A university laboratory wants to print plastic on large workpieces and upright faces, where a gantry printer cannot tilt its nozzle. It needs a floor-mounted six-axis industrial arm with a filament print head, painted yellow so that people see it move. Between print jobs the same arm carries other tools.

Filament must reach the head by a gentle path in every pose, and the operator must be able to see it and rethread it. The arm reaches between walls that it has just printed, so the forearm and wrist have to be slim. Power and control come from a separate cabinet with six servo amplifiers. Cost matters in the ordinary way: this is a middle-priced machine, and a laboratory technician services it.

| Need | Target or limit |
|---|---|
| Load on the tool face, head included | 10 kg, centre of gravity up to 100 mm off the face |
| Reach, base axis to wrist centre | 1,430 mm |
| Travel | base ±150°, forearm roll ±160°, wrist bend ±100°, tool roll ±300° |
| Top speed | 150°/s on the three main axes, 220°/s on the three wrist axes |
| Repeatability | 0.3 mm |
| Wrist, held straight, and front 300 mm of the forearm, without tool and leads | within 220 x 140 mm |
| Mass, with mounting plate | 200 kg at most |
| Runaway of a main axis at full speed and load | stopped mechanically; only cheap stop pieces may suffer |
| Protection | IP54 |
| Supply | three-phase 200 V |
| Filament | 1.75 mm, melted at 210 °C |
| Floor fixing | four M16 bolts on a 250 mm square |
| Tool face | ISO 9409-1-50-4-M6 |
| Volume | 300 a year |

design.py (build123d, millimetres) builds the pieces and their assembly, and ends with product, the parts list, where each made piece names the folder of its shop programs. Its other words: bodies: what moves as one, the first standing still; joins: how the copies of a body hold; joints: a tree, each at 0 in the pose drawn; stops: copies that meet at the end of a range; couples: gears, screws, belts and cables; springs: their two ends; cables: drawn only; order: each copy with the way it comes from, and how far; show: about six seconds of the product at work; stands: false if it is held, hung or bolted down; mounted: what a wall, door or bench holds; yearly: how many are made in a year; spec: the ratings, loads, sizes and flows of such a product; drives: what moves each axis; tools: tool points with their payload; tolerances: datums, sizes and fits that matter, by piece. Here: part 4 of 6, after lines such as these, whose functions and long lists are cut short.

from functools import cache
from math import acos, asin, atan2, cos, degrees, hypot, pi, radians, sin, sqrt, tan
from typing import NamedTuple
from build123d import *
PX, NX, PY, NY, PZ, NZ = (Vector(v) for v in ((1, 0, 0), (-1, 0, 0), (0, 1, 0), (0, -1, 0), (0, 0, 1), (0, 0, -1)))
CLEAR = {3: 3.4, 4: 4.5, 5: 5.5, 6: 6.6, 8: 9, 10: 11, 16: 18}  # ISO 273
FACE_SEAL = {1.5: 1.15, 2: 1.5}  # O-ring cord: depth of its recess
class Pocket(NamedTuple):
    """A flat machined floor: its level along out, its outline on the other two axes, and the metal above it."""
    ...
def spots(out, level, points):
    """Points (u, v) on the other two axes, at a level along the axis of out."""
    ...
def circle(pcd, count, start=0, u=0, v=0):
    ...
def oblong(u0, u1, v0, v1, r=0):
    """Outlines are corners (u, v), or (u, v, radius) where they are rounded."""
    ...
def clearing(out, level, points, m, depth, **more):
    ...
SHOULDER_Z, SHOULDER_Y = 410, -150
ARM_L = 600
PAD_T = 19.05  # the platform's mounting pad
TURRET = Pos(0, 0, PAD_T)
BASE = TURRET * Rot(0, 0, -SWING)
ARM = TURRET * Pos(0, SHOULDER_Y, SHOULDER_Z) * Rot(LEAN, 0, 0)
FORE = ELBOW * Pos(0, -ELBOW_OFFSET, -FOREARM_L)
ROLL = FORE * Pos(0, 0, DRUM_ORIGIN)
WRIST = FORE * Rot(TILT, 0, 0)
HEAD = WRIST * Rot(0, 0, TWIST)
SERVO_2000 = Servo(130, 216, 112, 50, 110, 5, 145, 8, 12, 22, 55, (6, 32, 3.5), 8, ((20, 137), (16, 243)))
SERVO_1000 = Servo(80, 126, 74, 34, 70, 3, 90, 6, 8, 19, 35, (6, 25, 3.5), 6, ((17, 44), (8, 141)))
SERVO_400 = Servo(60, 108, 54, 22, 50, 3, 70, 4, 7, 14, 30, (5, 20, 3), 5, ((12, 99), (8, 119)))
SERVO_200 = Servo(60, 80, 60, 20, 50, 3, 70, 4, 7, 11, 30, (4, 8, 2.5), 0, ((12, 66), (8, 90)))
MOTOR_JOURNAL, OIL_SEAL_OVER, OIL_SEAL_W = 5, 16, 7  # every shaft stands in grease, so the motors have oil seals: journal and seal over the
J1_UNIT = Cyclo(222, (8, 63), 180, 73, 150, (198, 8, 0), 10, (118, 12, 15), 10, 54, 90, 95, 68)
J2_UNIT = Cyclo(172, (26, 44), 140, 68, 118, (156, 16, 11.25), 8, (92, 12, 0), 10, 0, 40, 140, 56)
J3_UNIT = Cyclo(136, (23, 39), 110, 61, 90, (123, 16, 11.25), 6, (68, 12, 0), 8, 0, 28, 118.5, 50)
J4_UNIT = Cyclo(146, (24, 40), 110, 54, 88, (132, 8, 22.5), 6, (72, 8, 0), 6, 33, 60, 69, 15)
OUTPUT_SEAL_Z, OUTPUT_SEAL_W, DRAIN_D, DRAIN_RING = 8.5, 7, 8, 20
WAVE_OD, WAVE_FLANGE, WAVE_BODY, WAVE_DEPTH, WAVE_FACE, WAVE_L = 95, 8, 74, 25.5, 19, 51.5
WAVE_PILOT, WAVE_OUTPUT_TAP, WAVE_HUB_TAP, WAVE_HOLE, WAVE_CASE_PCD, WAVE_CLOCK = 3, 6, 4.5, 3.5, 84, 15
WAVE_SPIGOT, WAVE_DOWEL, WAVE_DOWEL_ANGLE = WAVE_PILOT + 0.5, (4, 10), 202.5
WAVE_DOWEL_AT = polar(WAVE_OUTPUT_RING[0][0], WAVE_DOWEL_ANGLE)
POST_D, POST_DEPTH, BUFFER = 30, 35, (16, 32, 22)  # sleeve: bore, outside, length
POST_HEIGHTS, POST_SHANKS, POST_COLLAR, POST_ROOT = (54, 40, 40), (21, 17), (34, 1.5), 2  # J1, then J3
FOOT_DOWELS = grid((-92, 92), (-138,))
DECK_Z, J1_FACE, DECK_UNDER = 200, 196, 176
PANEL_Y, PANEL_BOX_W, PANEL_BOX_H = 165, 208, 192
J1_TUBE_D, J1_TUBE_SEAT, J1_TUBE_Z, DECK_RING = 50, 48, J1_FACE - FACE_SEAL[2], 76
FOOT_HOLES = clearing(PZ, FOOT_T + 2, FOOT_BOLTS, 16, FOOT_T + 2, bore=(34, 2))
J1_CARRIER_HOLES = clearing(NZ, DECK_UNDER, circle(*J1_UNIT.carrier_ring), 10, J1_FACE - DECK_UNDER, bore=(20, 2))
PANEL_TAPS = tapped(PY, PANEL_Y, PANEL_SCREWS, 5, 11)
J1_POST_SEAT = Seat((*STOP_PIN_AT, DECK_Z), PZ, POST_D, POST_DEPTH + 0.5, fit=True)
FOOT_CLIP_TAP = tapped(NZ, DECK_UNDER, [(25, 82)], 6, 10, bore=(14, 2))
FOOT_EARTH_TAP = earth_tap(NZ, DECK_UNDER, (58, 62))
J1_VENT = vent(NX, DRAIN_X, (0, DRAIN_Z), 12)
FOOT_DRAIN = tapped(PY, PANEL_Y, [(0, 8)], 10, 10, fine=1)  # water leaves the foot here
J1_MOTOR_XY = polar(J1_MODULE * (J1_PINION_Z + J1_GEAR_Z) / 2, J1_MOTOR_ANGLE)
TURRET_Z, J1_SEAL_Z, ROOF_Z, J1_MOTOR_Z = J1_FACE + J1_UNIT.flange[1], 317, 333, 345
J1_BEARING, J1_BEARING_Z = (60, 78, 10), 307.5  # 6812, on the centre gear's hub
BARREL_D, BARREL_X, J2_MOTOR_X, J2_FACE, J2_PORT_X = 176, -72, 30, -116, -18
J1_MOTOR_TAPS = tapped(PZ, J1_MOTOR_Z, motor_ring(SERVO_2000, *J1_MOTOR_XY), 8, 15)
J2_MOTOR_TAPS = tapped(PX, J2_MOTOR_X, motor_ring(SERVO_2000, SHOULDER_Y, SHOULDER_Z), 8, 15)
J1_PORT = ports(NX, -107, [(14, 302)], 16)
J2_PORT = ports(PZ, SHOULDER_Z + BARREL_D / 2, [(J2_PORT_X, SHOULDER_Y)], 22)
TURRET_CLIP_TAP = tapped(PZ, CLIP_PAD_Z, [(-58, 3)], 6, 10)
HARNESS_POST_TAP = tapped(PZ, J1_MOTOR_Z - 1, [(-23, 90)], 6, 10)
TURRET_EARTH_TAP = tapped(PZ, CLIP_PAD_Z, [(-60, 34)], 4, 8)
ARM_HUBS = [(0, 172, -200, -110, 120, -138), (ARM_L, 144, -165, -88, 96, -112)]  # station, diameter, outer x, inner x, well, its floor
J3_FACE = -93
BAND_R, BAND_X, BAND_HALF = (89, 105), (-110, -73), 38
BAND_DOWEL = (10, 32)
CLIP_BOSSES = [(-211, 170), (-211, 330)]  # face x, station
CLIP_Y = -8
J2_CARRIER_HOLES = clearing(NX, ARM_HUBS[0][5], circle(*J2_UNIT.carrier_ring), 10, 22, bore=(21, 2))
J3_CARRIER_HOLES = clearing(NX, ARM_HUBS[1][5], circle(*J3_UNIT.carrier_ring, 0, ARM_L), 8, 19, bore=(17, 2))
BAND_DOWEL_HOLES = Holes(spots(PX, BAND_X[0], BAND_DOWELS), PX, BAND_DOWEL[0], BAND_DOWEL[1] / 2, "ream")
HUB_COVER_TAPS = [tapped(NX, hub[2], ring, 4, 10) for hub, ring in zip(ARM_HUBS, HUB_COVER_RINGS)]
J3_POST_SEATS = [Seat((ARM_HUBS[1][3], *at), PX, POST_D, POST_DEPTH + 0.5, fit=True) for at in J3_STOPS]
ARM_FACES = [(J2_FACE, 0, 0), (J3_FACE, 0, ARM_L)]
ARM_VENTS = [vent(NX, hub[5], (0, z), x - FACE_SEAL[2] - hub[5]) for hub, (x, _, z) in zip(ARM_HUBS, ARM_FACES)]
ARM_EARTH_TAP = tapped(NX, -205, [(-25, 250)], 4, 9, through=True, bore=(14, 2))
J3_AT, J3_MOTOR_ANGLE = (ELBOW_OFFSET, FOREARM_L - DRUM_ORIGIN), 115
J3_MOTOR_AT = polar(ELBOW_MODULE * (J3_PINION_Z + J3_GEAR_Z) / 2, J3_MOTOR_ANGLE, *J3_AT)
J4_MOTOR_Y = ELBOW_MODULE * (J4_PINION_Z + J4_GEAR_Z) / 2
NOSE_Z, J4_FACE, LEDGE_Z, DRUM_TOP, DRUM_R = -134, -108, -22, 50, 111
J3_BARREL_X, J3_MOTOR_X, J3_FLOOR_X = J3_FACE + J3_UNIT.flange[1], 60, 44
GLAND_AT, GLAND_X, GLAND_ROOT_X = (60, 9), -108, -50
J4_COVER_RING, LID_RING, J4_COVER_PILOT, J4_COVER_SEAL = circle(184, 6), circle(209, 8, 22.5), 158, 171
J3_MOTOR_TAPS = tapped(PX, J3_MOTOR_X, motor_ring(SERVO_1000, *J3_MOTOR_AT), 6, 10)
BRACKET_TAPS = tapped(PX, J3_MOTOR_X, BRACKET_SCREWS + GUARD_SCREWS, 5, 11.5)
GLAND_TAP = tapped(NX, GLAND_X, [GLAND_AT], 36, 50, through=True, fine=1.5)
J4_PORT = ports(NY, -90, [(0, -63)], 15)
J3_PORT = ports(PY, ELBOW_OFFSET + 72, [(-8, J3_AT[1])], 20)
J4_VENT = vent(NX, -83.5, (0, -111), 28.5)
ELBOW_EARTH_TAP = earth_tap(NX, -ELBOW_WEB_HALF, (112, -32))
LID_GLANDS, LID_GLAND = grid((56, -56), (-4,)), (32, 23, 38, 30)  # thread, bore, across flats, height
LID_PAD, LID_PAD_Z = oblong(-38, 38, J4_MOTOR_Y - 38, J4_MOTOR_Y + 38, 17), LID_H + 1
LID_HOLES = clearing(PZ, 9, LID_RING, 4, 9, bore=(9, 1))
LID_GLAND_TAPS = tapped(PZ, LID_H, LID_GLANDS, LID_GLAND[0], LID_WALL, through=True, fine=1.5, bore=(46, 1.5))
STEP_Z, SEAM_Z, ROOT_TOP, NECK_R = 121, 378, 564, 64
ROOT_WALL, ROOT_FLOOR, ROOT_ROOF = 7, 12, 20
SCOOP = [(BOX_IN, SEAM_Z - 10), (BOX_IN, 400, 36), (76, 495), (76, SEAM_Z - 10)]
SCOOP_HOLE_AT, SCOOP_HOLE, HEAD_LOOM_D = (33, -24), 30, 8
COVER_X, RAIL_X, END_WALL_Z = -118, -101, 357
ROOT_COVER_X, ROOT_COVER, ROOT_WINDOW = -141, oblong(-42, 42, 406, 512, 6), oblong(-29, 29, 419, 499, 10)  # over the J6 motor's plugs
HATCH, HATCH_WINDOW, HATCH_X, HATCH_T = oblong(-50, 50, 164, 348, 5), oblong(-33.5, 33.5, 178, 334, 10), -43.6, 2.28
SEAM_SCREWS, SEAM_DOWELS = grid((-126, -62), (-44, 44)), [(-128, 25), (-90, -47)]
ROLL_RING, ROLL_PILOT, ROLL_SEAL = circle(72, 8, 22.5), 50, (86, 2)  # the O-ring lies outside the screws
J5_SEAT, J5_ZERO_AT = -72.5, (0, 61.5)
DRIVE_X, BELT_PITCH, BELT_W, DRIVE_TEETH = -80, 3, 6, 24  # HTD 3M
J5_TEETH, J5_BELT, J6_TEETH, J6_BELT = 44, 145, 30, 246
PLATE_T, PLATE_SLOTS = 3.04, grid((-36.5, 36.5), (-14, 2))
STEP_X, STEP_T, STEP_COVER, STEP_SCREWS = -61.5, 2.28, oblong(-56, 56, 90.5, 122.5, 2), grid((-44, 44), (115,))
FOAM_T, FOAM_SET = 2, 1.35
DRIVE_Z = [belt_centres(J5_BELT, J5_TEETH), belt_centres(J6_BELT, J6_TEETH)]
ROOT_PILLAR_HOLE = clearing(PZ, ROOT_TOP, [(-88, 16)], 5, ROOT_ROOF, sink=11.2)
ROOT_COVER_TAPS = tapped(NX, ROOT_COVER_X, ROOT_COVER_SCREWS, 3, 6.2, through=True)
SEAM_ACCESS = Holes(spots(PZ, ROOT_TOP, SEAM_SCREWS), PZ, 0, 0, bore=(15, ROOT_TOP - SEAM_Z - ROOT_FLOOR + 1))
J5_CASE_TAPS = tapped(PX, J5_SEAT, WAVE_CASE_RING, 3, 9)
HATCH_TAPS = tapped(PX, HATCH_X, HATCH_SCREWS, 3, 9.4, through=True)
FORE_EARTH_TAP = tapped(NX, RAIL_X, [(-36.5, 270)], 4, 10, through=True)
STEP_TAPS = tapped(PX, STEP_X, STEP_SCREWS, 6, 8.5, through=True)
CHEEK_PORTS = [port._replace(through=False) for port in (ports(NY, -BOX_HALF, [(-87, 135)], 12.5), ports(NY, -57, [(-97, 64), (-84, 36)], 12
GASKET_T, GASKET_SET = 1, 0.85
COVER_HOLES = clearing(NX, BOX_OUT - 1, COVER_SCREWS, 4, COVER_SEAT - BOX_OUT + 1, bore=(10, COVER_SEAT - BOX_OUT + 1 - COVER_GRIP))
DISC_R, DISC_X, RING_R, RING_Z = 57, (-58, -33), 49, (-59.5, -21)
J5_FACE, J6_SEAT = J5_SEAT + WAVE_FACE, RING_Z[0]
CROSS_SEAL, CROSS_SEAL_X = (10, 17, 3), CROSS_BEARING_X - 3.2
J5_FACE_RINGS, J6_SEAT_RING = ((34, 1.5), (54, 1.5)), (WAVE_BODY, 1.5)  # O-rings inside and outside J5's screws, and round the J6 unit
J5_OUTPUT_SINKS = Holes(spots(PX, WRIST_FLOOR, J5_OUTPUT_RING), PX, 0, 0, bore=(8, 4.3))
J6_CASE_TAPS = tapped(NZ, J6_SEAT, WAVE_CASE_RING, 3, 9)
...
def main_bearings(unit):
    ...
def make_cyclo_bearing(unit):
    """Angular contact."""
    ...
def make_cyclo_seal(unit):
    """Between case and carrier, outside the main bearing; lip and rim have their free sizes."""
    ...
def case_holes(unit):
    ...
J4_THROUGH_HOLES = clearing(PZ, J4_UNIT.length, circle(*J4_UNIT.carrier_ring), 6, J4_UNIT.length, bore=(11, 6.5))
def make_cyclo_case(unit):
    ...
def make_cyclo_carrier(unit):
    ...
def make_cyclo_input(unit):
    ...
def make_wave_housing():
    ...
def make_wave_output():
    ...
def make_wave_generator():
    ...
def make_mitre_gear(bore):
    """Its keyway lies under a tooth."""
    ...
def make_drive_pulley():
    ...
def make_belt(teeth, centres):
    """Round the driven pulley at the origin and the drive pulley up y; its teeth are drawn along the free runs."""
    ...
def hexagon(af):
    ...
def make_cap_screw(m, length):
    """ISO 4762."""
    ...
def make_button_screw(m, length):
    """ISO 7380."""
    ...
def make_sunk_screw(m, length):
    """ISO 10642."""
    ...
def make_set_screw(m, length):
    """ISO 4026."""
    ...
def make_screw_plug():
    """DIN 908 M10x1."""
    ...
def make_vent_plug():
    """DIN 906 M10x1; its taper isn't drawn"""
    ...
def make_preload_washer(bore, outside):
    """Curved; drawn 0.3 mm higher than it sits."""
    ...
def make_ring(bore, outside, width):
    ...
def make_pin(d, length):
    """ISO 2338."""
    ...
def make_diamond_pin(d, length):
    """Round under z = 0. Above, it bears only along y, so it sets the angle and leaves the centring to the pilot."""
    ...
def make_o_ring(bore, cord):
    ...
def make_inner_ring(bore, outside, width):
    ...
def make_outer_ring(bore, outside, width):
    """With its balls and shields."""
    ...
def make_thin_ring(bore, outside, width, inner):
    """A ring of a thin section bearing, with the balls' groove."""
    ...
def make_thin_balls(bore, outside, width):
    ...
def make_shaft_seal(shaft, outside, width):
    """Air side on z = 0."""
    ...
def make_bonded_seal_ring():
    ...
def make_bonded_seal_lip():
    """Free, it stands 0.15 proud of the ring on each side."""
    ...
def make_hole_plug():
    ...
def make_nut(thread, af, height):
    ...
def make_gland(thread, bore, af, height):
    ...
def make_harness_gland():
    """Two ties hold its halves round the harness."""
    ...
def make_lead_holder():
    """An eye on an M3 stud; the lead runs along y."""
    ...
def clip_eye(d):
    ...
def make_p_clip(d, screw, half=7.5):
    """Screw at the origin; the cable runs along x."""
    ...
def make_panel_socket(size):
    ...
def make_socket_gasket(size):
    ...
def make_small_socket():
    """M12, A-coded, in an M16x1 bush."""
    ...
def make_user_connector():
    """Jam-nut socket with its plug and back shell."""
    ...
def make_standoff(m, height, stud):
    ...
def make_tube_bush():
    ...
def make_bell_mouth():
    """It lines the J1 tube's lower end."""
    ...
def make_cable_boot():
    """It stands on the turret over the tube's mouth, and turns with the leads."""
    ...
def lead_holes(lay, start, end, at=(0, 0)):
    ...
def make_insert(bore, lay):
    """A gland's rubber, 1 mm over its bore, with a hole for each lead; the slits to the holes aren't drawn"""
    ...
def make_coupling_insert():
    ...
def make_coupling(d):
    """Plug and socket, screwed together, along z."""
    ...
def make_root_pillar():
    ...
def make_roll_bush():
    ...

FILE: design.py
def make_scoop_sleeve():
    (x0, z0, _), (x1, z1) = SCOOP[1:3]
    with BuildPart() as sleeve:
        add(turned(tube(0, SCOOP_HOLE + 0.6, z0, z1), (*SCOOP_HOLE_AT, 0)))
        lead_holes(OPEN_LOOM_LAY, z0, z1, SCOOP_HOLE_AT)
        add(prism([(x0, z0), (x1, z1), (x1, z1 + 12), (x0, z0 + 12)], PY, -NECK_R, NECK_R), mode=Mode.INTERSECT)
    return sleeve.part


def make_cell_holder():
    with BuildPart() as holder:
        add(prism(oblong(-28.5, 28.5, -8.5, 8.5, 1), PZ, 0, 15))
        add(prism(oblong(-25.15, 25.15, -6.75, 6.75), PZ, 2.2, 15), mode=Mode.SUBTRACT)
        add(turned(tube(0, 14.4, -25.15, 25.15), (0, 0, 9.35), PX), mode=Mode.SUBTRACT)
        machine([clearing(PZ, 2.2, HOLDER_SCREWS, 3, 2.2, sink=6.72)])
    return holder.part


def make_cell():
    """AA size."""
    return make_round(broken([(0, 0), (7.15, 0), (7.15, 49.1), (2.55, 49.1), (2.55, 50.3), (0, 50.3)], 1, 2))


# ================================================================ bought: print head
def make_stepper():
    with BuildPart() as motor:
        add(prism(square(STEPPER, 3), PZ, -STEPPER_L, 0))
        with BuildSketch(Plane.XY.offset(-7)):  # the laminations lie between the end caps
            Rectangle(STEPPER, STEPPER)
            RectangleRounded(STEPPER - 0.6, STEPPER - 0.6, 7, mode=Mode.SUBTRACT)
        extrude(amount=18 - STEPPER_L, mode=Mode.SUBTRACT)
        add(turned(tube(0, 22, 0, 2)))
        plain_holes([(0, 0)], 5.1, -STEPPER_L + 2, 2)
        plain_holes(STEPPER_HOLES, 3, -4, 0)
        plain_holes([(0, 0)], 8, -STEPPER_L, 1 - STEPPER_L)
        sunk_heads(STEPPER_HOLES, 5, -STEPPER_L)
    return motor.part


def make_stepper_shaft():
    return make_round(tube(0, 5, 2.2 - STEPPER_L, 15), [Pocket(2, PY, oblong(-4, 4, 4, 16))])


def make_feed_wheel():
    with BuildPart() as wheel:
        add(turned(tube(5, 9, 5, 14.5)))
        with Locations(*spots(PZ, WEB_X[1] - FILAMENT_X, circle(9.2, 24, 7.5))):
            Cylinder(0.4, 3.5, mode=Mode.SUBTRACT)
        add(turned(tube(0, 3, 0, 5), (0, 0, 7), PY), mode=Mode.SUBTRACT)
    return wheel.part


def make_idler_spring():
    """As fitted, with ground ends."""
    coil = Helix(SPRING_FITTED / SPRING_COILS, SPRING_FITTED, SPRING_D / 2)
    with BuildPart() as spring:
        with BuildSketch(Plane(coil @ 0, z_dir=coil % 0)):
            Circle(SPRING_WIRE / 2)
        sweep(path=coil, is_frenet=True)
        add(prism(square(2 * SPRING_D), PZ, 0, SPRING_FITTED), mode=Mode.INTERSECT)
    return spring.part


def make_feed_tube():
    """From the feed block it bends over to the J6 axis."""
    middle, straight = (FILAMENT_X / 2, HEAD_UNDER + TUBE_BEND / 2), (0, HEAD_UNDER + TUBE_BEND)
    with BuildPart() as hose:
        with BuildLine(Plane.XZ) as path:
            foot = Line((FILAMENT_X, HEAD_UNDER - TUBE_SOCKET), (FILAMENT_X, HEAD_UNDER))
            bend = TangentArc(foot @ 1, middle, tangent=foot % 1)
            TangentArc(middle, straight, tangent=bend % 1)
            Line(straight, (0, FUNNEL_Z[0] + TUBE_SOCKET))
        with BuildSketch(Plane((FILAMENT_X, 0, HEAD_UNDER - TUBE_SOCKET))):
            Circle(FEED_TUBE[1] / 2)
            Circle(FEED_TUBE[0] / 2, mode=Mode.SUBTRACT)
        sweep(path=path.wire())
    return hose.part


def make_fan():
    with BuildPart() as fan:
        add(prism(square(STEPPER, 3), PZ, 0, SINK_X - FAN_X))
        Hole(15.3)
        plain_holes(circle(FAN_PITCH * sqrt(2), 4, 45), CLEAR[3], 0, 10)
        add([turned(tube(0, 16, 0.5, 10)), turned(tube(22, 25, 8.5, 10))])  # hub and finger guard
        with Locations((0, 0, 9.25)), PolarLocations(11.5, 8):
            Box(9, 1.6, 1.5)
        with Locations((0, 0, 4.5)), PolarLocations(10.7, 7):
            Box(7.4, 8, 0.8, rotation=(40, 0, 0))
    return fan.part


def make_heat_break():
    """M6 at both ends of a thin neck. It is tightened on its hexagon collar, and its liner has a coned mouth."""
    with BuildPart() as neck:
        add(turned([(0, 0), (3, 0), (3, 5), (1.5, 5), (1.5, 8.5), (3, 8.5), (3, 14), (2, 14), (2, 18.4), (0, 18.4)]))
        add(prism(hexagon(8), PZ, 7, 8.5))
        add(turned([(0, 0), (1, 0), (1, 17), (1.7, 18.4), (0, 18.4)]), mode=Mode.SUBTRACT)
    return neck.part


def make_nozzle():
    """M6, 0.4 mm, for 1.75 mm filament."""
    length = NOZZLE_NECK_Z - NOZZLE_Z
    with BuildPart() as nozzle:
        add(turned([(0, -length), (0.5, -length), (3, -3), (3, NOZZLE_THREAD), (0, NOZZLE_THREAD)]))
        add(prism(hexagon(7), PZ, -3, 0))
        add(turned([(0, -length), (0.2, -length), (0.2, 1 - length), (1, 2.5 - length), (1, NOZZLE_THREAD), (0, NOZZLE_THREAD)]), mode=Mode.SUBTRACT)
    return nozzle.part


# ================================================================ where the pieces lie
def on(frame, origin, z=PZ, x=None):
    """A place in a frame, by its origin and its axes."""
    return frame * Plane(origin, x or (PY if z.X else PX), z).location


def seated(frame, holes, lift=0):
    """The seats of a set of holes, or so far above them."""
    return [on(frame, Vector(at) + holes.out * (lift - holes.bore[1]), holes.out) for at in holes.at]


def over(frame, level, points, z=PZ):
    return [on(frame, at, z) for at in spots(PZ, level, points)]


def where(frame, point=(0, 0, 0)):
    return (frame * Pos(point)).position


def toward(frame, way):
    return (where(frame, way) - frame.position).normalized()


def meshed(frame, gear, motor, pinion_gear):
    """The frame turned until its gear's teeth lie between the pinion's."""
    seen = frame.inverse() * motor
    centres, tooth = (degrees(atan2(v.Y, v.X)) for v in (seen.position, toward(seen, PX)))
    return frame * Rot(0, 0, centres + (180 - (tooth - centres - 180) * pinion_gear.teeth) / gear.teeth)


def plug_on(motor, servo, which, swing):
    """The plug's tail points to the flange, or is swung from there."""
    return on(motor, socket_at(servo, which), PX, PZ) * Rot(0, 0, swing)


AXLE, CROSS = on(FORE, (0, 0, 0), PX), on(WRIST, (0, 0, 0), PX)
BOXES = [FORE * Pos(DRIVE_X, 0, z) for z in DRIVE_Z]
DRIVES = [on(box, (0, 0, 0), PX) for box in BOXES]
PLATES = [drive * Pos(0, 0, BOX_FACE - PLATE_T) for drive in DRIVES]
DRIVE_PULLEYS = [on(DRIVES[0], (0, 0, BELT_X[0] - DRIVE_X), NZ), DRIVES[1] * Pos(0, 0, BELT_X[1] - DRIVE_X)]
SERVOS = [SERVO_2000, SERVO_2000, SERVO_1000, SERVO_400, SERVO_200, SERVO_200]
MOTORS = [on(TURRET, (*J1_MOTOR_XY, J1_MOTOR_Z), NZ), on(TURRET, (J2_MOTOR_X, SHOULDER_Y, SHOULDER_Z), NX, PZ), on(ROLL, (J3_MOTOR_X, *J3_MOTOR_AT), NX, NY),
          on(ROLL, (0, J4_MOTOR_Y, J4_MOTOR_Z), NZ, NX), *(on(box, (0, 0, BOX_TOP), NZ, NX) for box in BOXES)]
PLUG_SWINGS = [(0, -22), (0, -22), (-55, -15), (125, 145), (-135, 110), (135, 180)]
PLUGS = [[plug_on(motor, servo, *swing) for swing in enumerate(swings)] for motor, servo, swings in zip(MOTORS, SERVOS, PLUG_SWINGS)]

J1, J2, J3, J4 = TURRET * Pos(0, 0, J1_FACE), on(TURRET, (J2_FACE, SHOULDER_Y, SHOULDER_Z), PX), on(ROLL, (J3_FACE, *J3_AT), PX), ROLL * Pos(0, 0, J4_FACE)
J5, J6 = AXLE * Pos(0, 0, J5_SEAT), on(WRIST, (0, 0, J6_SEAT), NZ)
J1_INPUT, J2_INPUT, J3_INPUT, J4_INPUT = meshed(J1, J1_GEAR, MOTORS[0], J1_PINION), J2 * Rot(0, 0, 90), meshed(J3, J3_GEAR, MOTORS[2], J3_PINION), meshed(J4, J4_GEAR, MOTORS[3], J4_PINION)
J1_WHEEL, J3_WHEEL, J4_WHEEL = (frame * Pos(0, 0, unit.input_end) for frame, unit in ((J1_INPUT, J1_UNIT), (J3_INPUT, J3_UNIT), (J4_INPUT, J4_UNIT)))
J6_WHEEL = WRIST * Rot(0, 0, 180 / J6_BEVEL.teeth)
LID_SEAT, J3_BEARING = ROLL * Pos(0, 0, DRUM_TOP + GASKET_SET), on(ROLL, (J3_FLOOR_X, *J3_AT), PX)
PANEL = on(BASE, (0, PANEL_Y + GASKET_SET, 0), PY, NX)
EARTHS = [on(PANEL, (*EARTH_AT, 0), NZ), *seated(BASE, FOOT_EARTH_TAP), *seated(TURRET, TURRET_EARTH_TAP), *seated(ARM, ARM_EARTH_TAP), *seated(ROLL, ELBOW_EARTH_TAP), *seated(FORE, FORE_EARTH_TAP)]
EARTH_WASHER, EARTH_TERMINAL = (4.3, 8, 0.5), (4.3, 9, 0.8)
CARRIER_WASHERS = {10: (10.5, 20, 2), 8: (8.4, 16, 1.6)}  # ISO 7089
GLAND_SEAT = seated(ROLL, GLAND_TAP)[0]
HOLDER, BOARD_SEAT = on(PANEL, (*DOOR_AT, DOOR_SEAT), NZ), on(PANEL, (*BOARD_AT, -STANDOFF_H), NZ)
BRACKET, GUARD = on(ROLL, (J3_MOTOR_X, BRACKET_Y, 0), PX), on(ROLL, (J3_MOTOR_X + BRACKET_T, GUARD_Y, 0), NX, NY)
USER_SEATS = [on(BRACKET, (-BRACKET_T, y, z), NX) for z, y in (USER_AT, *USER_SMALL)]
WIRE_CLIP = on(GUARD, (-GUARD_CLIP[0], GUARD_CLIP[1], BRACKET_T), PZ, PY)
ARM_CLIPS = [on(ARM, (x, CLIP_Y, z), NX, PZ) for x, z in CLIP_BOSSES]
SPACERS = seated(TURRET, TURRET_CLIP_TAP) + seated(BASE, FOOT_CLIP_TAP)
LOOM_CLIP, FOOT_CLIP = (spacer * Pos(0, 0, SPACER_H) * Rot(0, 0, 90) for spacer in SPACERS)
HARNESS_POST, ROOT_PILLAR = seated(TURRET, HARNESS_POST_TAP)[0], on(seated(FORE, ROOT_PILLAR_HOLE)[0], (0, 0, -ROOT_ROOF), NZ)
TURRET_CLIP, ROOT_CLIP, HEAD_CLIP = HARNESS_POST * Pos(0, 0, HARNESS_POST_H) * Rot(0, 0, -90), ROOT_PILLAR * Pos(0, 0, SPACER_H), seated(HEAD, HEAD_CLIP_TAP)[0] * Rot(0, 0, 180)
COUPLING_CLIP, DRUM_CLIP = (seat * Rot(0, 0, swing) for seat, swing in zip(seated(ROLL, DRUM_CLIP_TAPS), (90, 180)))
COUPLING_MIDDLE = on(COUPLING_CLIP, clip_eye(COUPLING_CLIP_D), NX, NY)
COUPLINGS = {name: COUPLING_MIDDLE * Pos(*at, 0) for name, at in COUPLING_LAY.items()}
BOOT_INSERT, HARNESS_INSERT = TURRET * Pos(0, 0, BOOT_Z + BOOT_H - INSERT_H), on(ROLL, (GLAND_X - sum(GLAND_TIES) / 2, *GLAND_AT), PX)
LID_INSERTS = seated(LID_SEAT, LID_GLAND_TAPS, LID_GLAND[3] - INSERT_H)
POSTS = [on(BASE, J1_POST_SEAT.at), *(on(ARM, seat.at, PX) for seat in J3_POST_SEATS)]
FEED, IDLER, FAN = on(HEAD, (WEB_X[1], *STEPPER_AT), NX), on(HEAD, (FILAMENT_X - 2, *IDLER_AT), PX), on(HEAD, (SINK_X, *STEPPER_AT), NX)
SPRING = on(HEAD, (FILAMENT_X, SLIDE_Y[1], IDLER_AT[1]), PY)
END_WASHERS = {8: (9, 28, 3), 6: (6.6, 22, 2), 5: (5.5, 18, 2)}  # ISO 7094
SHAFT_ENDS = [motor * Pos(0, 0, servo.shaft_l + 0.5) for motor, servo in zip(MOTORS, SERVOS)]
MOTOR_SEALS = [motor * Pos(0, 0, -0.5) for motor in MOTORS]
OIL_SEALS = [motor * Pos(0, 0, servo.pilot_h - OIL_SEAL_W) for motor, servo in zip(MOTORS, SERVOS)]

PLACES = {
    **{f"J{k + 1} main bearing": [frame * Pos(0, 0, z) for z in main_bearings(unit)] for k, (frame, unit) in enumerate(((J1, J1_UNIT), (J2, J2_UNIT), (J3, J3_UNIT), (J4, J4_UNIT)))},
    "Foot dowel": over(BASE, -14, FOOT_DOWELS),
    "Foot washer": seated(BASE, FOOT_HOLES),
    "Signal socket": [PANEL * Pos(*SMALL_SOCKET, PANEL_T), USER_SEATS[2]],
    "Socket nut": [seat * Pos(0, 0, -BRACKET_T - 3) for seat in USER_SEATS[1:]],
    "Standoff": over(PANEL, 0, about(BOARD_AT, BOARD_HOLES), NZ),
    "Grease plug": [at for frame, port in ((TURRET, J1_PORT), (TURRET, J2_PORT), (ROLL, J3_PORT), (ROLL, J4_PORT), (FORE, CHEEK_PORTS[0]), (FORE, CHEEK_PORTS[1]), (WRIST, WRIST_PORT)) for at in seated(frame, port)],
    "Vent plug": [at for frame, vents in ((BASE, [J1_VENT]), (ARM, ARM_VENTS), (ROLL, [J4_VENT]), (WRIST, [WRIST_VENT])) for hole in vents for at in seated(frame, hole, -1.5)],
    "Earth terminal": EARTHS,
    "Band dowel": seated(ARM, BAND_DOWEL_HOLES, -BAND_DOWEL[1] / 2),
    "J2 carrier washer": seated(ARM, J2_CARRIER_HOLES),
    "J3 carrier washer": seated(ARM, J3_CARRIER_HOLES),
    "Gland tie": [GLAND_SEAT * Pos(0, 0, z) for z in GLAND_TIES],
    "Lead holder": over(PLATES[1], 0, LEAD_HOLDERS, NZ),
    "Drive key": [drive * Pos(0, 0, z) for drive in DRIVES for z in DRIVE_KEYS_AT],
    "Drive spring washer": [drive * Pos(0, 0, BOX_FACE) for drive in DRIVES],
    "Lead plug": [WRIST * Pos(at) for at in ((93, 8, -51), (70, 10, -46), (62, -10, -64), (60, 26, -58))],
    "Stop pad": [on(ARM * Rot(90 + side * BAND_HALF, 0, 0), (BAND_X[0], 0, BAND_PAD.t * (side > 0)), NZ, PY) for side in (-1, 1)],
    "Harness clip": [*ARM_CLIPS, TURRET_CLIP],
    "Lid gland": seated(LID_SEAT, LID_GLAND_TAPS),
    "Twist clip": [DRUM_CLIP, ROOT_CLIP],
    **{f"Wrist {kind} coupling": [COUPLINGS[f"J{axis} {kind}"] for axis in (5, 6)] for kind in COUPLING_D},
    **{f"Bonded seal {part}": seated(ROLL, ROLL_HOLES) for part in ("ring", "lip")},
    "Output dowel": [on(WRIST, J5_DOWEL_HOLE.at[0], NX, Vector(0, *WAVE_DOWEL_AT)), on(HEAD, (*J6_DOWEL_AT, J6_FACE), PZ, Vector(J6_DOWEL_AT))],
    "Seam dowel": over(FORE, SEAM_Z - 8.5, SEAM_DOWELS),
    "Hole plug": over(FORE, ROOT_TOP, SEAM_SCREWS),
    "Drive bearing outer": [drive * Pos(0, 0, z) for drive in DRIVES for z in (MITRE_BACK, NEAR_BEARING)],
}

CAP, BUTTON, SUNK, GRUB = "ISO4762", "ISO7380", "ISO10642", "ISO4026"
SCREWS = {  # standard, thread, length, places
    "Foot bolt": (CAP, 16, 45, seated(BASE, FOOT_HOLES, 3)),
    "Panel screw": (BUTTON, 5, 12, seated(BASE, PANEL_TAPS, PANEL_T + GASKET_SET)),
    "Socket screw": (CAP, 4, 8, over(PANEL, DOOR_SEAT + 3, SOCKET_SCREWS)),
    "Earth screw": (CAP, 4, 8, [at * Pos(0, 0, EARTH_WASHER[2] + EARTH_TERMINAL[2]) for at in EARTHS]),
    "Door screw": (BUTTON, 4, 10, over(PANEL, DOOR_SEAT + PANEL_T, about(DOOR_AT, DOOR_SCREWS))),
    "Holder screw": (SUNK, 3, 6, over(HOLDER, 2.2, HOLDER_SCREWS)),
    "Board screw": (CAP, 3, 6, over(BOARD_SEAT, BOARD_T, BOARD_HOLES)),
    "J1 carrier screw": (CAP, 10, 35, seated(BASE, J1_CARRIER_HOLES)),
    "J1 case screw": (CAP, 10, 50, seated(J1, case_holes(J1_UNIT))),
    "J1 gear screw": (CAP, 6, 20, seated(J1_WHEEL, J1_GEAR.holes[0])),
    "J1 pinion screw": (CAP, 8, 20, [SHAFT_ENDS[0] * Pos(0, 0, END_WASHERS[8][2])]),
    "J1 motor screw": (CAP, 8, 25, seated(TURRET, J1_MOTOR_TAPS, SERVO_2000.flange)),
    "J2 case screw": (CAP, 8, 30, seated(J2, case_holes(J2_UNIT))),
    "J2 carrier screw": (CAP, 10, 40, seated(ARM, J2_CARRIER_HOLES, CARRIER_WASHERS[10][2])),
    "J2 motor screw": (CAP, 8, 25, seated(TURRET, J2_MOTOR_TAPS, SERVO_2000.flange)),
    "J2 set screw": (GRUB, 6, 6, [on(J2_INPUT, (19.5, 0, J2_SET_SCREW), PX)]),
    "Band screw": (CAP, 6, 45, seated(ARM, BAND_HOLES)),
    "Hub cover screw": (BUTTON, 4, 10, [at for taps in HUB_COVER_TAPS for at in seated(ARM, taps, HUB_COVER_T)]),
    "Harness clip screw": (CAP, 6, 10, [clip * Pos(0, 0, 1.6) for clip in (*ARM_CLIPS, TURRET_CLIP, FOOT_CLIP, LOOM_CLIP)]),
    "Inner clip screw": (CAP, 5, 10, [clip * Pos(0, 0, 1.6) for clip in (COUPLING_CLIP, DRUM_CLIP, ROOT_CLIP)]),
    "Pillar screw": (SUNK, 5, 30, seated(FORE, ROOT_PILLAR_HOLE)),
    "Head clip screw": (CAP, 3, 6, seated(HEAD, HEAD_CLIP_TAP, 1.6)),
    "J3 carrier screw": (CAP, 8, 30, seated(ARM, J3_CARRIER_HOLES, CARRIER_WASHERS[8][2])),
    "J3 case screw": (CAP, 6, 30, seated(J3, case_holes(J3_UNIT))),
    "J3 pinion screw": (CAP, 6, 16, [SHAFT_ENDS[2] * Pos(0, 0, END_WASHERS[6][2])]),
    "J3 motor screw": (CAP, 6, 16, seated(ROLL, J3_MOTOR_TAPS, SERVO_1000.flange)),
    "Bracket screw": (CAP, 5, 12, seated(ROLL, BRACKET_TAPS, BRACKET_T)),
    "Wire clip screw": (CAP, 5, 12, [WIRE_CLIP * Pos(0, 0, 1.6)]),
    "J4 case screw": (CAP, 6, 30, seated(J4, case_holes(J4_UNIT))),
    "J4 carrier screw": (CAP, 6, 60, seated(J4, J4_THROUGH_HOLES)),
    "J4 gear screw": (CAP, 4, 10, seated(J4_WHEEL, J4_GEAR.holes[0])),
    "J4 pinion screw": (CAP, 5, 12, [SHAFT_ENDS[3] * Pos(0, 0, END_WASHERS[5][2])]),
    "J4 motor screw": (CAP, 4, 12, seated(ROLL, J4_MOTOR_TAPS, SERVO_400.flange)),
    "Gear cover screw": (CAP, 5, 20, seated(ROLL, GEAR_COVER_HOLES)),
    "Lid screw": (CAP, 4, 16, seated(LID_SEAT, LID_HOLES)),
    "Roll screw": (CAP, 6, 30, seated(ROLL, ROLL_HOLES, BONDED_SEAL[2])),
    "Seam screw": (CAP, 8, 25, seated(FORE, SEAM_ACCESS)),
    "Cover screw": (CAP, 4, 12, seated(FORE, COVER_HOLES)),
    "Hatch screw": (SUNK, 3, 10, seated(FORE, HATCH_TAPS, HATCH_T)),
    "Step screw": (CAP, 6, 10, seated(FORE, STEP_TAPS, STEP_T)),
    "Root cover screw": (BUTTON, 3, 8, seated(FORE, ROOT_COVER_TAPS, ROOT_PLATE.t)),
    **{f"J{5 + k} {name}": screw for k in (0, 1) for name, screw in (
        ("motor screw", (CAP, 4, 16, seated(BOXES[k], BOX_MOTOR_TAPS, SERVO_200.flange))),
        ("box screw", (BUTTON, 4, 10, over(PLATES[k], 0, BOX_SCREWS, NZ))),
        ("rail screw", (BUTTON, 4, 12, over(PLATES[k], 0, PLATE_SLOTS, NZ))))},
    "Motor gear screw": (GRUB, 4, 4, [on(box, (0, -9.5, MITRE_SCREW), NY) for box in BOXES]),  # keys carry the torque; this and the next only keep their hubs on
    "Drive pulley screw": (GRUB, 4, 4, [on(pulley, (0, 8, SMALL_PULLEY_SCREW), PY) for pulley in DRIVE_PULLEYS]),
    "J5 case screw": (CAP, 3, 16, seated(FORE, J5_CASE_TAPS, WAVE_FLANGE)),
    "J5 output screw": (CAP, 4, 12, seated(WRIST, J5_OUTPUT_SINKS)),
    "J5 pulley screw": (CAP, 3, 10, seated(AXLE, J5_PULLEY_HOLES)),
    "J6 pulley screw": (BUTTON, 4, 10, [on(CROSS, (0, 0, CROSS_END - PULLEY_RIM_T), NZ)]),
    "Cross bevel screw": (CAP, 3, 8, seated(CROSS, CROSS_BEVEL_HOLES)),
    "J6 bevel screw": (SUNK, 3, 6, seated(J6_WHEEL, J6_BEVEL_HOLES)),
    "J6 case screw": (CAP, 3, 16, seated(WRIST, J6_CASE_TAPS, WAVE_FLANGE)),
    "Cap screw": (CAP, 3, 12, seated(WRIST, CAP_HOLES)),
    "Cap foot screw": (CAP, 3, 16, seated(WRIST, CAP_FOOT_HOLES)),
    "Flange screw": (CAP, 4, 8, seated(HEAD, FLANGE_HOLES)),
    "Head screw": (SUNK, 6, 10, seated(HEAD, HEAD_HOLES, -HEAD_SUNK)),
    "Ear screw": (CAP, 3, 8, seated(HEAD, EAR_TAPS, EAR_T)),
    "Block screw": (CAP, 3, 16, seated(HEAD, BLOCK_SINKS)),
    "Stack screw": (CAP, 3, 30, seated(HEAD, SINK_HOLES)),
    "Fan screw": (CAP, 3, 16, seated(HEAD, FAN_TAPS, SINK_X - FAN_X)),
    "Spring screw": (GRUB, 6, 5, [SPRING * Pos(0, 0, SPRING_FITTED + 5)]),
    "Feed wheel screw": (GRUB, 3, 3, [on(FEED, (0, 5, 7), PY)]),
    "Heater screw": (GRUB, 3, 4, [on(HEAD, (HEATER_X + 7, 0, HEATER_MID), PX), on(HEAD, (SENSOR_X, 3, HEATER_MID - 5.5), NZ)]),
}


def screws(name):
    standard, m, length, places = SCREWS[name]
    screw = {CAP: make_cap_screw, BUTTON: make_button_screw, SUNK: make_sunk_screw, GRUB: make_set_screw}[standard](m, length)
    return [at * screw for at in places]


if __name__ == "__main__":
    assembly = Compound(children=[
        BASE * Pos(0, 0, -PAD_T) * make_mounting_pad(),  # Mounting pad-1
        *[at * make_pin(12, 24) for at in PLACES["Foot dowel"]],  # Foot dowel
        BASE * make_pedestal(),  # Pedestal-1
        *[at * make_ring(17, 30, 3) for at in PLACES["Foot washer"]],  # Foot washer
        PANEL * Pos(0, 0, -GASKET_SET) * make_panel_gasket(),  # Panel gasket-1
        PANEL * make_rear_panel(),  # Rear panel-1
        PANEL * Pos(*SOCKETS[0], PANEL_T) * make_socket_gasket(POWER_SOCKET),  # Power socket gasket-1
        PANEL * Pos(*SOCKETS[1], PANEL_T) * make_socket_gasket(ENCODER_SOCKET),  # Panel socket gasket-1
        PANEL * Pos(*SOCKETS[0], DOOR_SEAT) * make_panel_socket(POWER_SOCKET),  # Power socket-1
        PANEL * Pos(*SOCKETS[1], DOOR_SEAT) * make_panel_socket(ENCODER_SOCKET),  # Panel socket-1
        *[at * make_small_socket() for at in PLACES["Signal socket"]],  # Signal socket
        *[at * make_ring(*EARTH_WASHER) for at in EARTHS],  # Earth washer
        *[at * Pos(0, 0, EARTH_WASHER[2]) * make_ring(*EARTH_TERMINAL) for at in EARTHS],  # Earth terminal
        PANEL * Pos(*DOOR_AT, PANEL_T) * make_door_gasket(),  # Door gasket-1
        PANEL * Pos(*DOOR_AT, DOOR_SEAT) * make_battery_door(),  # Battery door-1
        HOLDER * make_cell_holder(),  # Cell holder-1
        on(HOLDER, (-25.15, 0, 9.35), PX) * make_cell(),  # Cell-1
        *[at * make_standoff(3, STANDOFF_H, 4) for at in PLACES["Standoff"]],  # Standoff
        BOARD_SEAT * make_battery_board(),  # Battery board-1
        POSTS[0] * make_stop_post(),  # Stop post-1
        *[at * make_elbow_stop_post() for at in POSTS[1:]],  # Elbow stop post
        *[at * Pos(0, 0, height - BUFFER[2]) * make_ring(*BUFFER) for at, height in zip(POSTS, POST_HEIGHTS)],  # Stop buffer
        BASE * make_j1_cable_tube(),  # J1 cable tube-1
        BASE * Pos(0, 0, J1_FACE - FACE_SEAL[2] / 2) * make_o_ring(DECK_RING, 2),  # Deck O-ring-1
        BASE * Pos(0, 0, J1_FACE) * make_cyclo_carrier(J1_UNIT),  # J1 reducer carrier-1
        J1 * make_cyclo_case(J1_UNIT),  # J1 reducer case-1
        J1_INPUT * make_cyclo_input(J1_UNIT),  # J1 reducer input-1
        *[at * make_cyclo_bearing(J1_UNIT) for at in PLACES["J1 main bearing"]],  # J1 main bearing
        J1 * Pos(0, 0, OUTPUT_SEAL_Z) * make_cyclo_seal(J1_UNIT),  # J1 reducer seal-1
        J1 * Pos(0, 0, J1_UNIT.groove) * make_o_ring(J1_UNIT.body - 3, 2),  # J1 O-ring-1
        J1_WHEEL * make_j1_centre_gear(),  # J1 centre gear-1
        TURRET * Pos(0, 0, J1_BEARING_Z) * make_thin_ring(*J1_BEARING, inner=True),  # J1 input bearing inner-1
        TURRET * Pos(0, 0, J1_BEARING_Z) * make_thin_ring(*J1_BEARING, inner=False),  # J1 input bearing outer-1
        TURRET * Pos(0, 0, J1_BEARING_Z) * make_thin_balls(*J1_BEARING),  # J1 input bearing balls-1
        MOTORS[0] * make_j1_pinion(),  # J1 pinion-1
        SHAFT_ENDS[0] * make_ring(*END_WASHERS[8]),  # J1 pinion washer-1
        on(TURRET, (0, 0, J1_SEAL_Z + 9), NZ) * make_shaft_seal(J1_TUBE_D, 72, 8),  # J1 shaft seal-1
        TURRET * make_turret(),  # Turret-1
        *[at * make_screw_plug() for at in PLACES["Grease plug"]],  # Grease plug
        *[at * make_vent_plug() for at in PLACES["Vent plug"]],  # Vent plug
        *[at * make_motor_housing(SERVO_2000) for at in MOTORS[:2]],  # Main motor housing
        *[at * make_motor_stator(SERVO_2000) for at in MOTORS[:2]],  # Main motor stator
        *[at * make_motor_rotor(SERVO_2000) for at in MOTORS[:2]],  # Main motor rotor
        *[at * make_motor_brake(SERVO_2000) for at in MOTORS[:2]],  # Main motor brake
        *[at * make_motor_encoder(SERVO_2000) for at in MOTORS[:2]],  # Main motor encoder
        *[at * make_motor_seal(SERVO_2000) for at in OIL_SEALS[:2]],  # Main motor seal
        *[at * make_motor_key(SERVO_2000) for at in MOTORS[:2]],  # Main motor key
        *[at * make_o_ring(SERVO_2000.pilot + 3, 1.5) for at in MOTOR_SEALS[:2]],  # Main motor O-ring
        *[pair[0] * make_angled_plug(20) for pair in PLUGS[:2]],  # Main power plug
        *[pair[1] * make_angled_plug(16) for pair in PLUGS[:2]],  # Main signal plug
        J2 * make_cyclo_case(J2_UNIT),  # J2 reducer case-1
        on(ARM, (J2_FACE, 0, 0), PX) * make_cyclo_carrier(J2_UNIT),  # J2 reducer carrier-1
        J2_INPUT * make_cyclo_input(J2_UNIT),  # J2 reducer input-1
        *[at * make_cyclo_bearing(J2_UNIT) for at in PLACES["J2 main bearing"]],  # J2 main bearing
        J2 * Pos(0, 0, OUTPUT_SEAL_Z) * make_cyclo_seal(J2_UNIT),  # J2 reducer seal-1
        J2 * Pos(0, 0, J2_UNIT.groove) * make_o_ring(J2_UNIT.body - 3, 2),  # J2 O-ring-1
        ARM * make_upper_arm(),  # Upper arm-1
        *[on(ARM, at, PX) * Pos(0, 0, -FACE_SEAL[2] / 2) * make_o_ring(DRAIN_RING, 2) for at in ARM_FACES],  # Drain O-ring
        *[at * make_ring(*CARRIER_WASHERS[10]) for at in PLACES["J2 carrier washer"]],  # J2 carrier washer
        *[at * make_ring(*CARRIER_WASHERS[8]) for at in PLACES["J3 carrier washer"]],  # J3 carrier washer
        *[at * make_pin(*BAND_DOWEL) for at in PLACES["Band dowel"]],  # Band dowel
        ARM * make_stop_band(),  # Stop band-1
        *[at * make_stop_pad() for at in PLACES["Stop pad"]],  # Stop pad
        on(ARM, (ARM_HUBS[0][2], 0, 0), NX) * make_shoulder_cover(),  # Shoulder cover-1
        on(ARM, (ARM_HUBS[1][2], 0, ARM_L), NX) * make_elbow_cover(),  # Elbow cover-1
        *[at * make_p_clip(HARNESS_D, 6) for at in PLACES["Harness clip"]],  # Harness clip
        FOOT_CLIP * make_p_clip(FOOT_HARNESS_D, 6),  # Foot clip-1
        *[at * make_standoff(6, SPACER_H, 8) for at in SPACERS],  # Clip spacer
        BASE * Pos(0, 0, J1_TUBE[-1][1]) * make_tube_bush(),  # Tube bush-1
        TURRET * Pos(0, 0, BOOT_Z) * make_cable_boot(),  # Cable boot-1
        BOOT_INSERT * make_insert(BOOT_NECK[0], BOOT_LAY),  # Boot insert-1
        BOOT_INSERT * Pos(0, 0, 4) * make_ring(BOOT_NECK[1] - 0.8, BOOT_NECK[1] + 0.4, 7),  # Boot clamp-1
        BASE * Pos(0, 0, DECK_UNDER) * make_bell_mouth(),  # Bell mouth-1
        seated(BASE, FOOT_DRAIN)[0] * make_vent_plug(),  # Drain plug-1
        HARNESS_POST * make_standoff(6, HARNESS_POST_H, 8),  # Harness post-1
        LOOM_CLIP * make_p_clip(HEAD_LOOM_D, 6),  # Loom clip-1
        on(ARM, (J3_FACE, 0, ARM_L), PX) * make_cyclo_carrier(J3_UNIT),  # J3 reducer carrier-1
        J3 * make_cyclo_case(J3_UNIT),  # J3 reducer case-1
        J3_INPUT * make_cyclo_input(J3_UNIT),  # J3 reducer input-1
        *[at * make_cyclo_bearing(J3_UNIT) for at in PLACES["J3 main bearing"]],  # J3 main bearing
        J3 * Pos(0, 0, OUTPUT_SEAL_Z) * make_cyclo_seal(J3_UNIT),  # J3 reducer seal-1
        *[at * Pos(0, 0, unit.groove) * make_o_ring(unit.body - 3, 2) for at, unit in ((J3, J3_UNIT), (J4, J4_UNIT))],  # Elbow O-ring
        J3_INPUT * make_key(J3_KEY, J3_JOURNAL, J3_KEY_AT),  # J3 gear key-1
        J3_WHEEL * make_j3_gear(),  # J3 gear-1
        J3_BEARING * make_inner_ring(20, 37, 9),  # J3 input bearing inner-1
        J3_BEARING * make_outer_ring(20, 37, 9),  # J3 input bearing outer-1
        MOTORS[2] * make_j3_pinion(),  # J3 pinion-1
        SHAFT_ENDS[2] * make_ring(*END_WASHERS[6]),  # J3 pinion washer-1
        MOTORS[2] * make_motor_housing(SERVO_1000),  # Elbow motor housing-1
        MOTORS[2] * make_motor_stator(SERVO_1000),  # Elbow motor stator-1
        MOTORS[2] * make_motor_rotor(SERVO_1000),  # Elbow motor rotor-1
        MOTORS[2] * make_motor_brake(SERVO_1000),  # Elbow motor brake-1
        MOTORS[2] * make_motor_encoder(SERVO_1000),  # Elbow motor encoder-1
        OIL_SEALS[2] * make_motor_seal(SERVO_1000),  # Elbow motor seal-1
        MOTORS[2] * make_motor_key(SERVO_1000),  # Elbow motor key-1
        MOTOR_SEALS[2] * make_o_ring(SERVO_1000.pilot + 3, 1.5),  # Elbow motor O-ring-1
        PLUGS[2][0] * make_angled_plug(17),  # Elbow plug-1
        *[pair[1] * make_angled_plug(8) for pair in PLUGS[2:]],  # Encoder plug
        ROLL * make_elbow_housing(),  # Elbow housing-1
        LID_SEAT * make_elbow_lid(),  # Elbow lid-1

        ROLL * Pos(0, 0, DRUM_TOP) * make_lid_gasket(),  # Lid gasket-1
        LID_SEAT * Pos(0, 0, LID_PAD_Z) * make_motor_collar(),  # Motor collar-1
        GLAND_SEAT * make_harness_gland(),  # Harness gland-1
        *[at * make_ring(GLAND_D, GLAND_D + 2.4, 3.6) for at in PLACES["Gland tie"]],  # Gland tie
        *[at * make_gland(*LID_GLAND) for at in PLACES["Lid gland"]],  # Lid gland
        HARNESS_INSERT * make_insert(HARNESS_D, TRUNK_LAY),  # Harness insert-1
        LID_INSERTS[0] * make_insert(LID_GLAND[1], LID_LAYS[0]),  # Right lid insert-1
        LID_INSERTS[1] * make_insert(LID_GLAND[1], LID_LAYS[1]),  # Left lid insert-1
        COUPLING_CLIP * make_p_clip(COUPLING_CLIP_D, 5),  # Coupling clip-1
        COUPLING_MIDDLE * make_coupling_insert(),  # Coupling insert-1
        *[at * make_coupling(COUPLING_D["power"]) for at in PLACES["Wrist power coupling"]],  # Wrist power coupling
        *[at * make_coupling(COUPLING_D["signal"]) for at in PLACES["Wrist signal coupling"]],  # Wrist signal coupling
        *[at * make_p_clip(TWIST_D, 5) for at in PLACES["Twist clip"]],  # Twist clip
        ROOT_PILLAR * make_root_pillar(),  # Root pillar-1
        BRACKET * make_connector_bracket(),  # Connector bracket-1
        USER_SEATS[0] * make_user_connector(),  # User connector-1
        USER_SEATS[0] * Pos(0, 0, -BRACKET_T - 5) * make_nut(28, 32, 5),  # Connector nut-1
        USER_SEATS[1] * make_small_socket(),  # Bus socket-1
        *[at * make_nut(16, 19, 3) for at in PLACES["Socket nut"]],  # Socket nut
        GUARD * make_cable_guard(),  # Cable guard-1
        WIRE_CLIP * make_p_clip(HEAD_LOOM_D, 5),  # Wire clip-1
        WIRE_CLIP * Pos(0, 0, -BRACKET_T - 4.7) * make_nut(5, 8, 4.7),  # Wire clip nut-1
        J4 * make_cyclo_case(J4_UNIT),  # J4 reducer case-1
        J4 * make_cyclo_carrier(J4_UNIT),  # J4 reducer carrier-1
        J4_INPUT * make_cyclo_input(J4_UNIT),  # J4 reducer input-1
        *[at * make_cyclo_bearing(J4_UNIT) for at in PLACES["J4 main bearing"]],  # J4 main bearing
        J4_WHEEL * make_j4_centre_gear(),  # J4 centre gear-1
        ROLL * Pos(0, 0, J4_BEARING_Z) * make_thin_ring(*J4_BEARING, inner=True),  # J4 input bearing inner-1
        ROLL * Pos(0, 0, J4_BEARING_Z) * make_thin_ring(*J4_BEARING, inner=False),  # J4 input bearing outer-1
        ROLL * Pos(0, 0, J4_BEARING_Z) * make_thin_balls(*J4_BEARING),  # J4 input bearing balls-1
        MOTORS[3] * make_j4_pinion(),  # J4 pinion-1
        SHAFT_ENDS[3] * make_ring(*END_WASHERS[5]),  # J4 pinion washer-1
        MOTORS[3] * make_motor_housing(SERVO_400),  # Roll motor housing-1
        MOTORS[3] * make_motor_stator(SERVO_400),  # Roll motor stator-1
        MOTORS[3] * make_motor_rotor(SERVO_400),  # Roll motor rotor-1
        MOTORS[3] * make_motor_brake(SERVO_400),  # Roll motor brake-1
        MOTORS[3] * make_motor_encoder(SERVO_400),  # Roll motor encoder-1
        OIL_SEALS[3] * make_motor_seal(SERVO_400),  # Roll motor seal-1
        MOTORS[3] * make_motor_key(SERVO_400),  # Roll motor key-1
        MOTOR_SEALS[3] * make_o_ring(SERVO_400.pilot + 3, 1.5),  # Roll motor O-ring-1
        ROLL * Pos(0, 0, LEDGE_Z - FACE_SEAL[1.5] / 2) * make_o_ring(J4_COVER_SEAL, 1.5),  # Gear cover O-ring-1
        ROLL * make_gear_cover(),  # Gear cover-1
        on(ROLL, (0, 0, J4_MOTOR_Z - 1), NZ) * make_shaft_seal(J4_TUBE_D, 47, 7),  # J4 tube seal-1
        ROLL * Pos(0, 0, NOSE_Z + 0.5) * make_shaft_seal(ROLL_D, 120, 12),  # J4 shaft seal-1
        ROLL * make_roll_shaft(),  # Roll shaft-1
        ROLL * make_j4_cable_tube(),  # J4 cable tube-1
        FORE * Pos(0, 0, ROOT_TOP - FACE_SEAL[2] / 2) * make_o_ring(*ROLL_SEAL),  # Roll shaft O-ring-1
        *[at * make_bonded_seal_ring() for at in PLACES["Bonded seal ring"]],  # Bonded seal ring
        *[at * make_bonded_seal_lip() for at in PLACES["Bonded seal lip"]],  # Bonded seal lip
        ROLL * Pos(0, 0, J4_TUBE[-1][1]) * make_roll_bush(),  # Roll bush-1
        FORE * make_scoop_sleeve(),  # Scoop sleeve-1
        FORE * make_forearm_root(),  # Forearm root-1
        *[at * make_hole_plug() for at in PLACES["Hole plug"]],  # Hole plug
        *[at * make_pin(6, 16) for at in PLACES["Seam dowel"]],  # Seam dowel
        FORE * make_forearm(),  # Forearm-1
        FORE * make_side_cover(),  # Side cover-1
        AXLE * Pos(0, 0, COVER_X - GASKET_T) * make_cover_gasket(),  # Cover gasket-1
        AXLE * Pos(0, 0, HATCH_X - FOAM_SET) * make_hatch_gasket(),  # Hatch gasket-1
        AXLE * Pos(0, 0, HATCH_X) * make_hatch_cover(),  # Hatch cover-1
        AXLE * Pos(0, 0, STEP_X - FOAM_SET) * make_step_gasket(),  # Step gasket-1
        AXLE * Pos(0, 0, STEP_X) * make_step_cover(),  # Step cover-1
        AXLE * Pos(0, 0, ROOT_COVER_X + FOAM_SET - FOAM_T) * make_root_gasket(),  # Root gasket-1
        AXLE * Pos(0, 0, ROOT_COVER_X - ROOT_PLATE.t) * make_root_cover(),  # Root cover-1
        *[at * make_motor_housing(SERVO_200) for at in MOTORS[4:]],  # Wrist motor housing
        *[at * make_motor_stator(SERVO_200) for at in MOTORS[4:]],  # Wrist motor stator
        *[at * make_motor_rotor(SERVO_200) for at in MOTORS[4:]],  # Wrist motor rotor
        *[at * make_motor_brake(SERVO_200) for at in MOTORS[4:]],  # Wrist motor brake
        *[at * make_motor_encoder(SERVO_200) for at in MOTORS[4:]],  # Wrist motor encoder
        *[at * make_motor_seal(SERVO_200) for at in OIL_SEALS[4:]],  # Wrist motor seal
        *[at * make_o_ring(SERVO_200.pilot + 3, 1.5) for at in MOTOR_SEALS[4:]],  # Wrist motor O-ring
        *[at * make_motor_key(SERVO_200) for at in MOTORS[4:]],  # Wrist motor key
        *[pair[0] * make_angled_plug(12) for pair in PLUGS[3:]],  # Wrist plug
        *[at * make_lead_holder() for at in PLACES["Lead holder"]],  # Lead holder
        *[at * make_mitre_spacer() for at in MOTORS[4:]],  # Mitre spacer
        *[at * make_mitre_box() for at in BOXES],  # Mitre box
        *[at * make_tension_plate() for at in PLATES],  # Tension plate
        *[on(at, (0, 0, 0), NZ, NX) * make_mitre_gear(SERVO_200.shaft) for at in BOXES],  # Motor mitre gear
        *[on(at, (0, 0, 0), NX) * make_mitre_gear(DRIVE_D) for at in BOXES],  # Shaft mitre gear
        *[at * make_drive_shaft() for at in DRIVES],  # Drive shaft
        *[at * make_key(DRIVE_KEY, DRIVE_D, 0) for at in PLACES["Drive key"]],  # Drive key
        *[at * make_preload_washer(12, 15.7) for at in PLACES["Drive spring washer"]],  # Drive spring washer
        on(DRIVES[0], (0, 0, NEAR_BEARING), NZ) * make_ring(*PULLEY_SPACER, PULLEY_SPACER_L[0]),  # J5 pulley spacer-1
        on(DRIVES[1], (0, 0, NEAR_BEARING), NZ) * make_ring(*PULLEY_SPACER, PULLEY_SPACER_L[1]),  # J6 pulley spacer-1
        *[at * make_inner_ring(8, 16, 5) for at in PLACES["Drive bearing outer"]],  # Drive bearing inner
        *[at * make_outer_ring(8, 16, 5) for at in PLACES["Drive bearing outer"]],  # Drive bearing outer
        *[at * make_drive_pulley() for at in DRIVE_PULLEYS],  # Drive pulley
        AXLE * Pos(0, 0, BELT_X[0]) * make_belt(J5_TEETH, DRIVE_Z[0]),  # J5 belt-1
        AXLE * Pos(0, 0, BELT_X[1]) * make_belt(J6_TEETH, DRIVE_Z[1]),  # J6 belt-1
        AXLE * make_j5_pulley(),  # J5 pulley-1
        AXLE * Pos(0, 0, PRELOAD_X) * make_preload_washer(15, 18.6),  # Preload washer-1
        *[at * Rot(0, 0, WAVE_CLOCK) * make_wave_housing() for at in (J5, J6)],  # Wrist reducer housing
        *[at * make_wave_generator() for at in (J5, on(J6_WHEEL, (0, 0, J6_SEAT), NZ))],  # Wave generator
        *[at * make_wave_output() for at in (CROSS * Pos(0, 0, J5_SEAT), on(HEAD * Rot(0, 0, FLANGE_CLOCK), (0, 0, J6_SEAT), NZ))],  # Wrist reducer output
        WRIST * make_wrist_body(),  # Wrist body-1
        WRIST * make_wrist_cap(),  # Wrist cap-1
        WRIST * Pos(0, 0, RING_Z[1]) * make_cap_gasket(),  # Cap gasket-1
        CROSS * Pos(0, 0, CROSS_SEAL_X) * make_shaft_seal(*CROSS_SEAL),  # Cross seal-1
        CROSS * Pos(0, 0, J5_FACE + FACE_SEAL[1.5] / 2) * make_o_ring(*J5_FACE_RINGS[0]),  # J5 inner O-ring-1
        CROSS * Pos(0, 0, J5_FACE + FACE_SEAL[1.5] / 2) * make_o_ring(*J5_FACE_RINGS[1]),  # J5 outer O-ring-1
        WRIST * Pos(0, 0, J6_SEAT + FACE_SEAL[1.5] / 2) * make_o_ring(*J6_SEAT_RING),  # J6 O-ring-1
        *[at * make_diamond_pin(*WAVE_DOWEL) for at in PLACES["Output dowel"]],  # Output dowel
        WRIST * make_wrist_guide(),  # Wrist guide-1
        WRIST * Pos(0, 0, J6_HUB_Z - GUIDE_SEAL[2]) * make_shaft_seal(*GUIDE_SEAL),  # Guide seal-1
        CROSS * make_j6_pulley(),  # J6 pulley-1
        CROSS * make_key(CROSS_KEY, CROSS_D, CROSS_KEY_AT),  # J6 pulley key-1
        CROSS * Pos(0, 0, CROSS_END - PULLEY_RIM_T) * make_j6_pulley_rim(),  # J6 pulley rim-1
        CROSS * make_cross_shaft(),  # Cross shaft-1
        CROSS * Pos(0, 0, PULLEYS_MEET) * make_inner_ring(10, 19, 5),  # Pulley bearing inner-1
        CROSS * Pos(0, 0, PULLEYS_MEET) * make_outer_ring(10, 19, 5),  # Pulley bearing outer-1
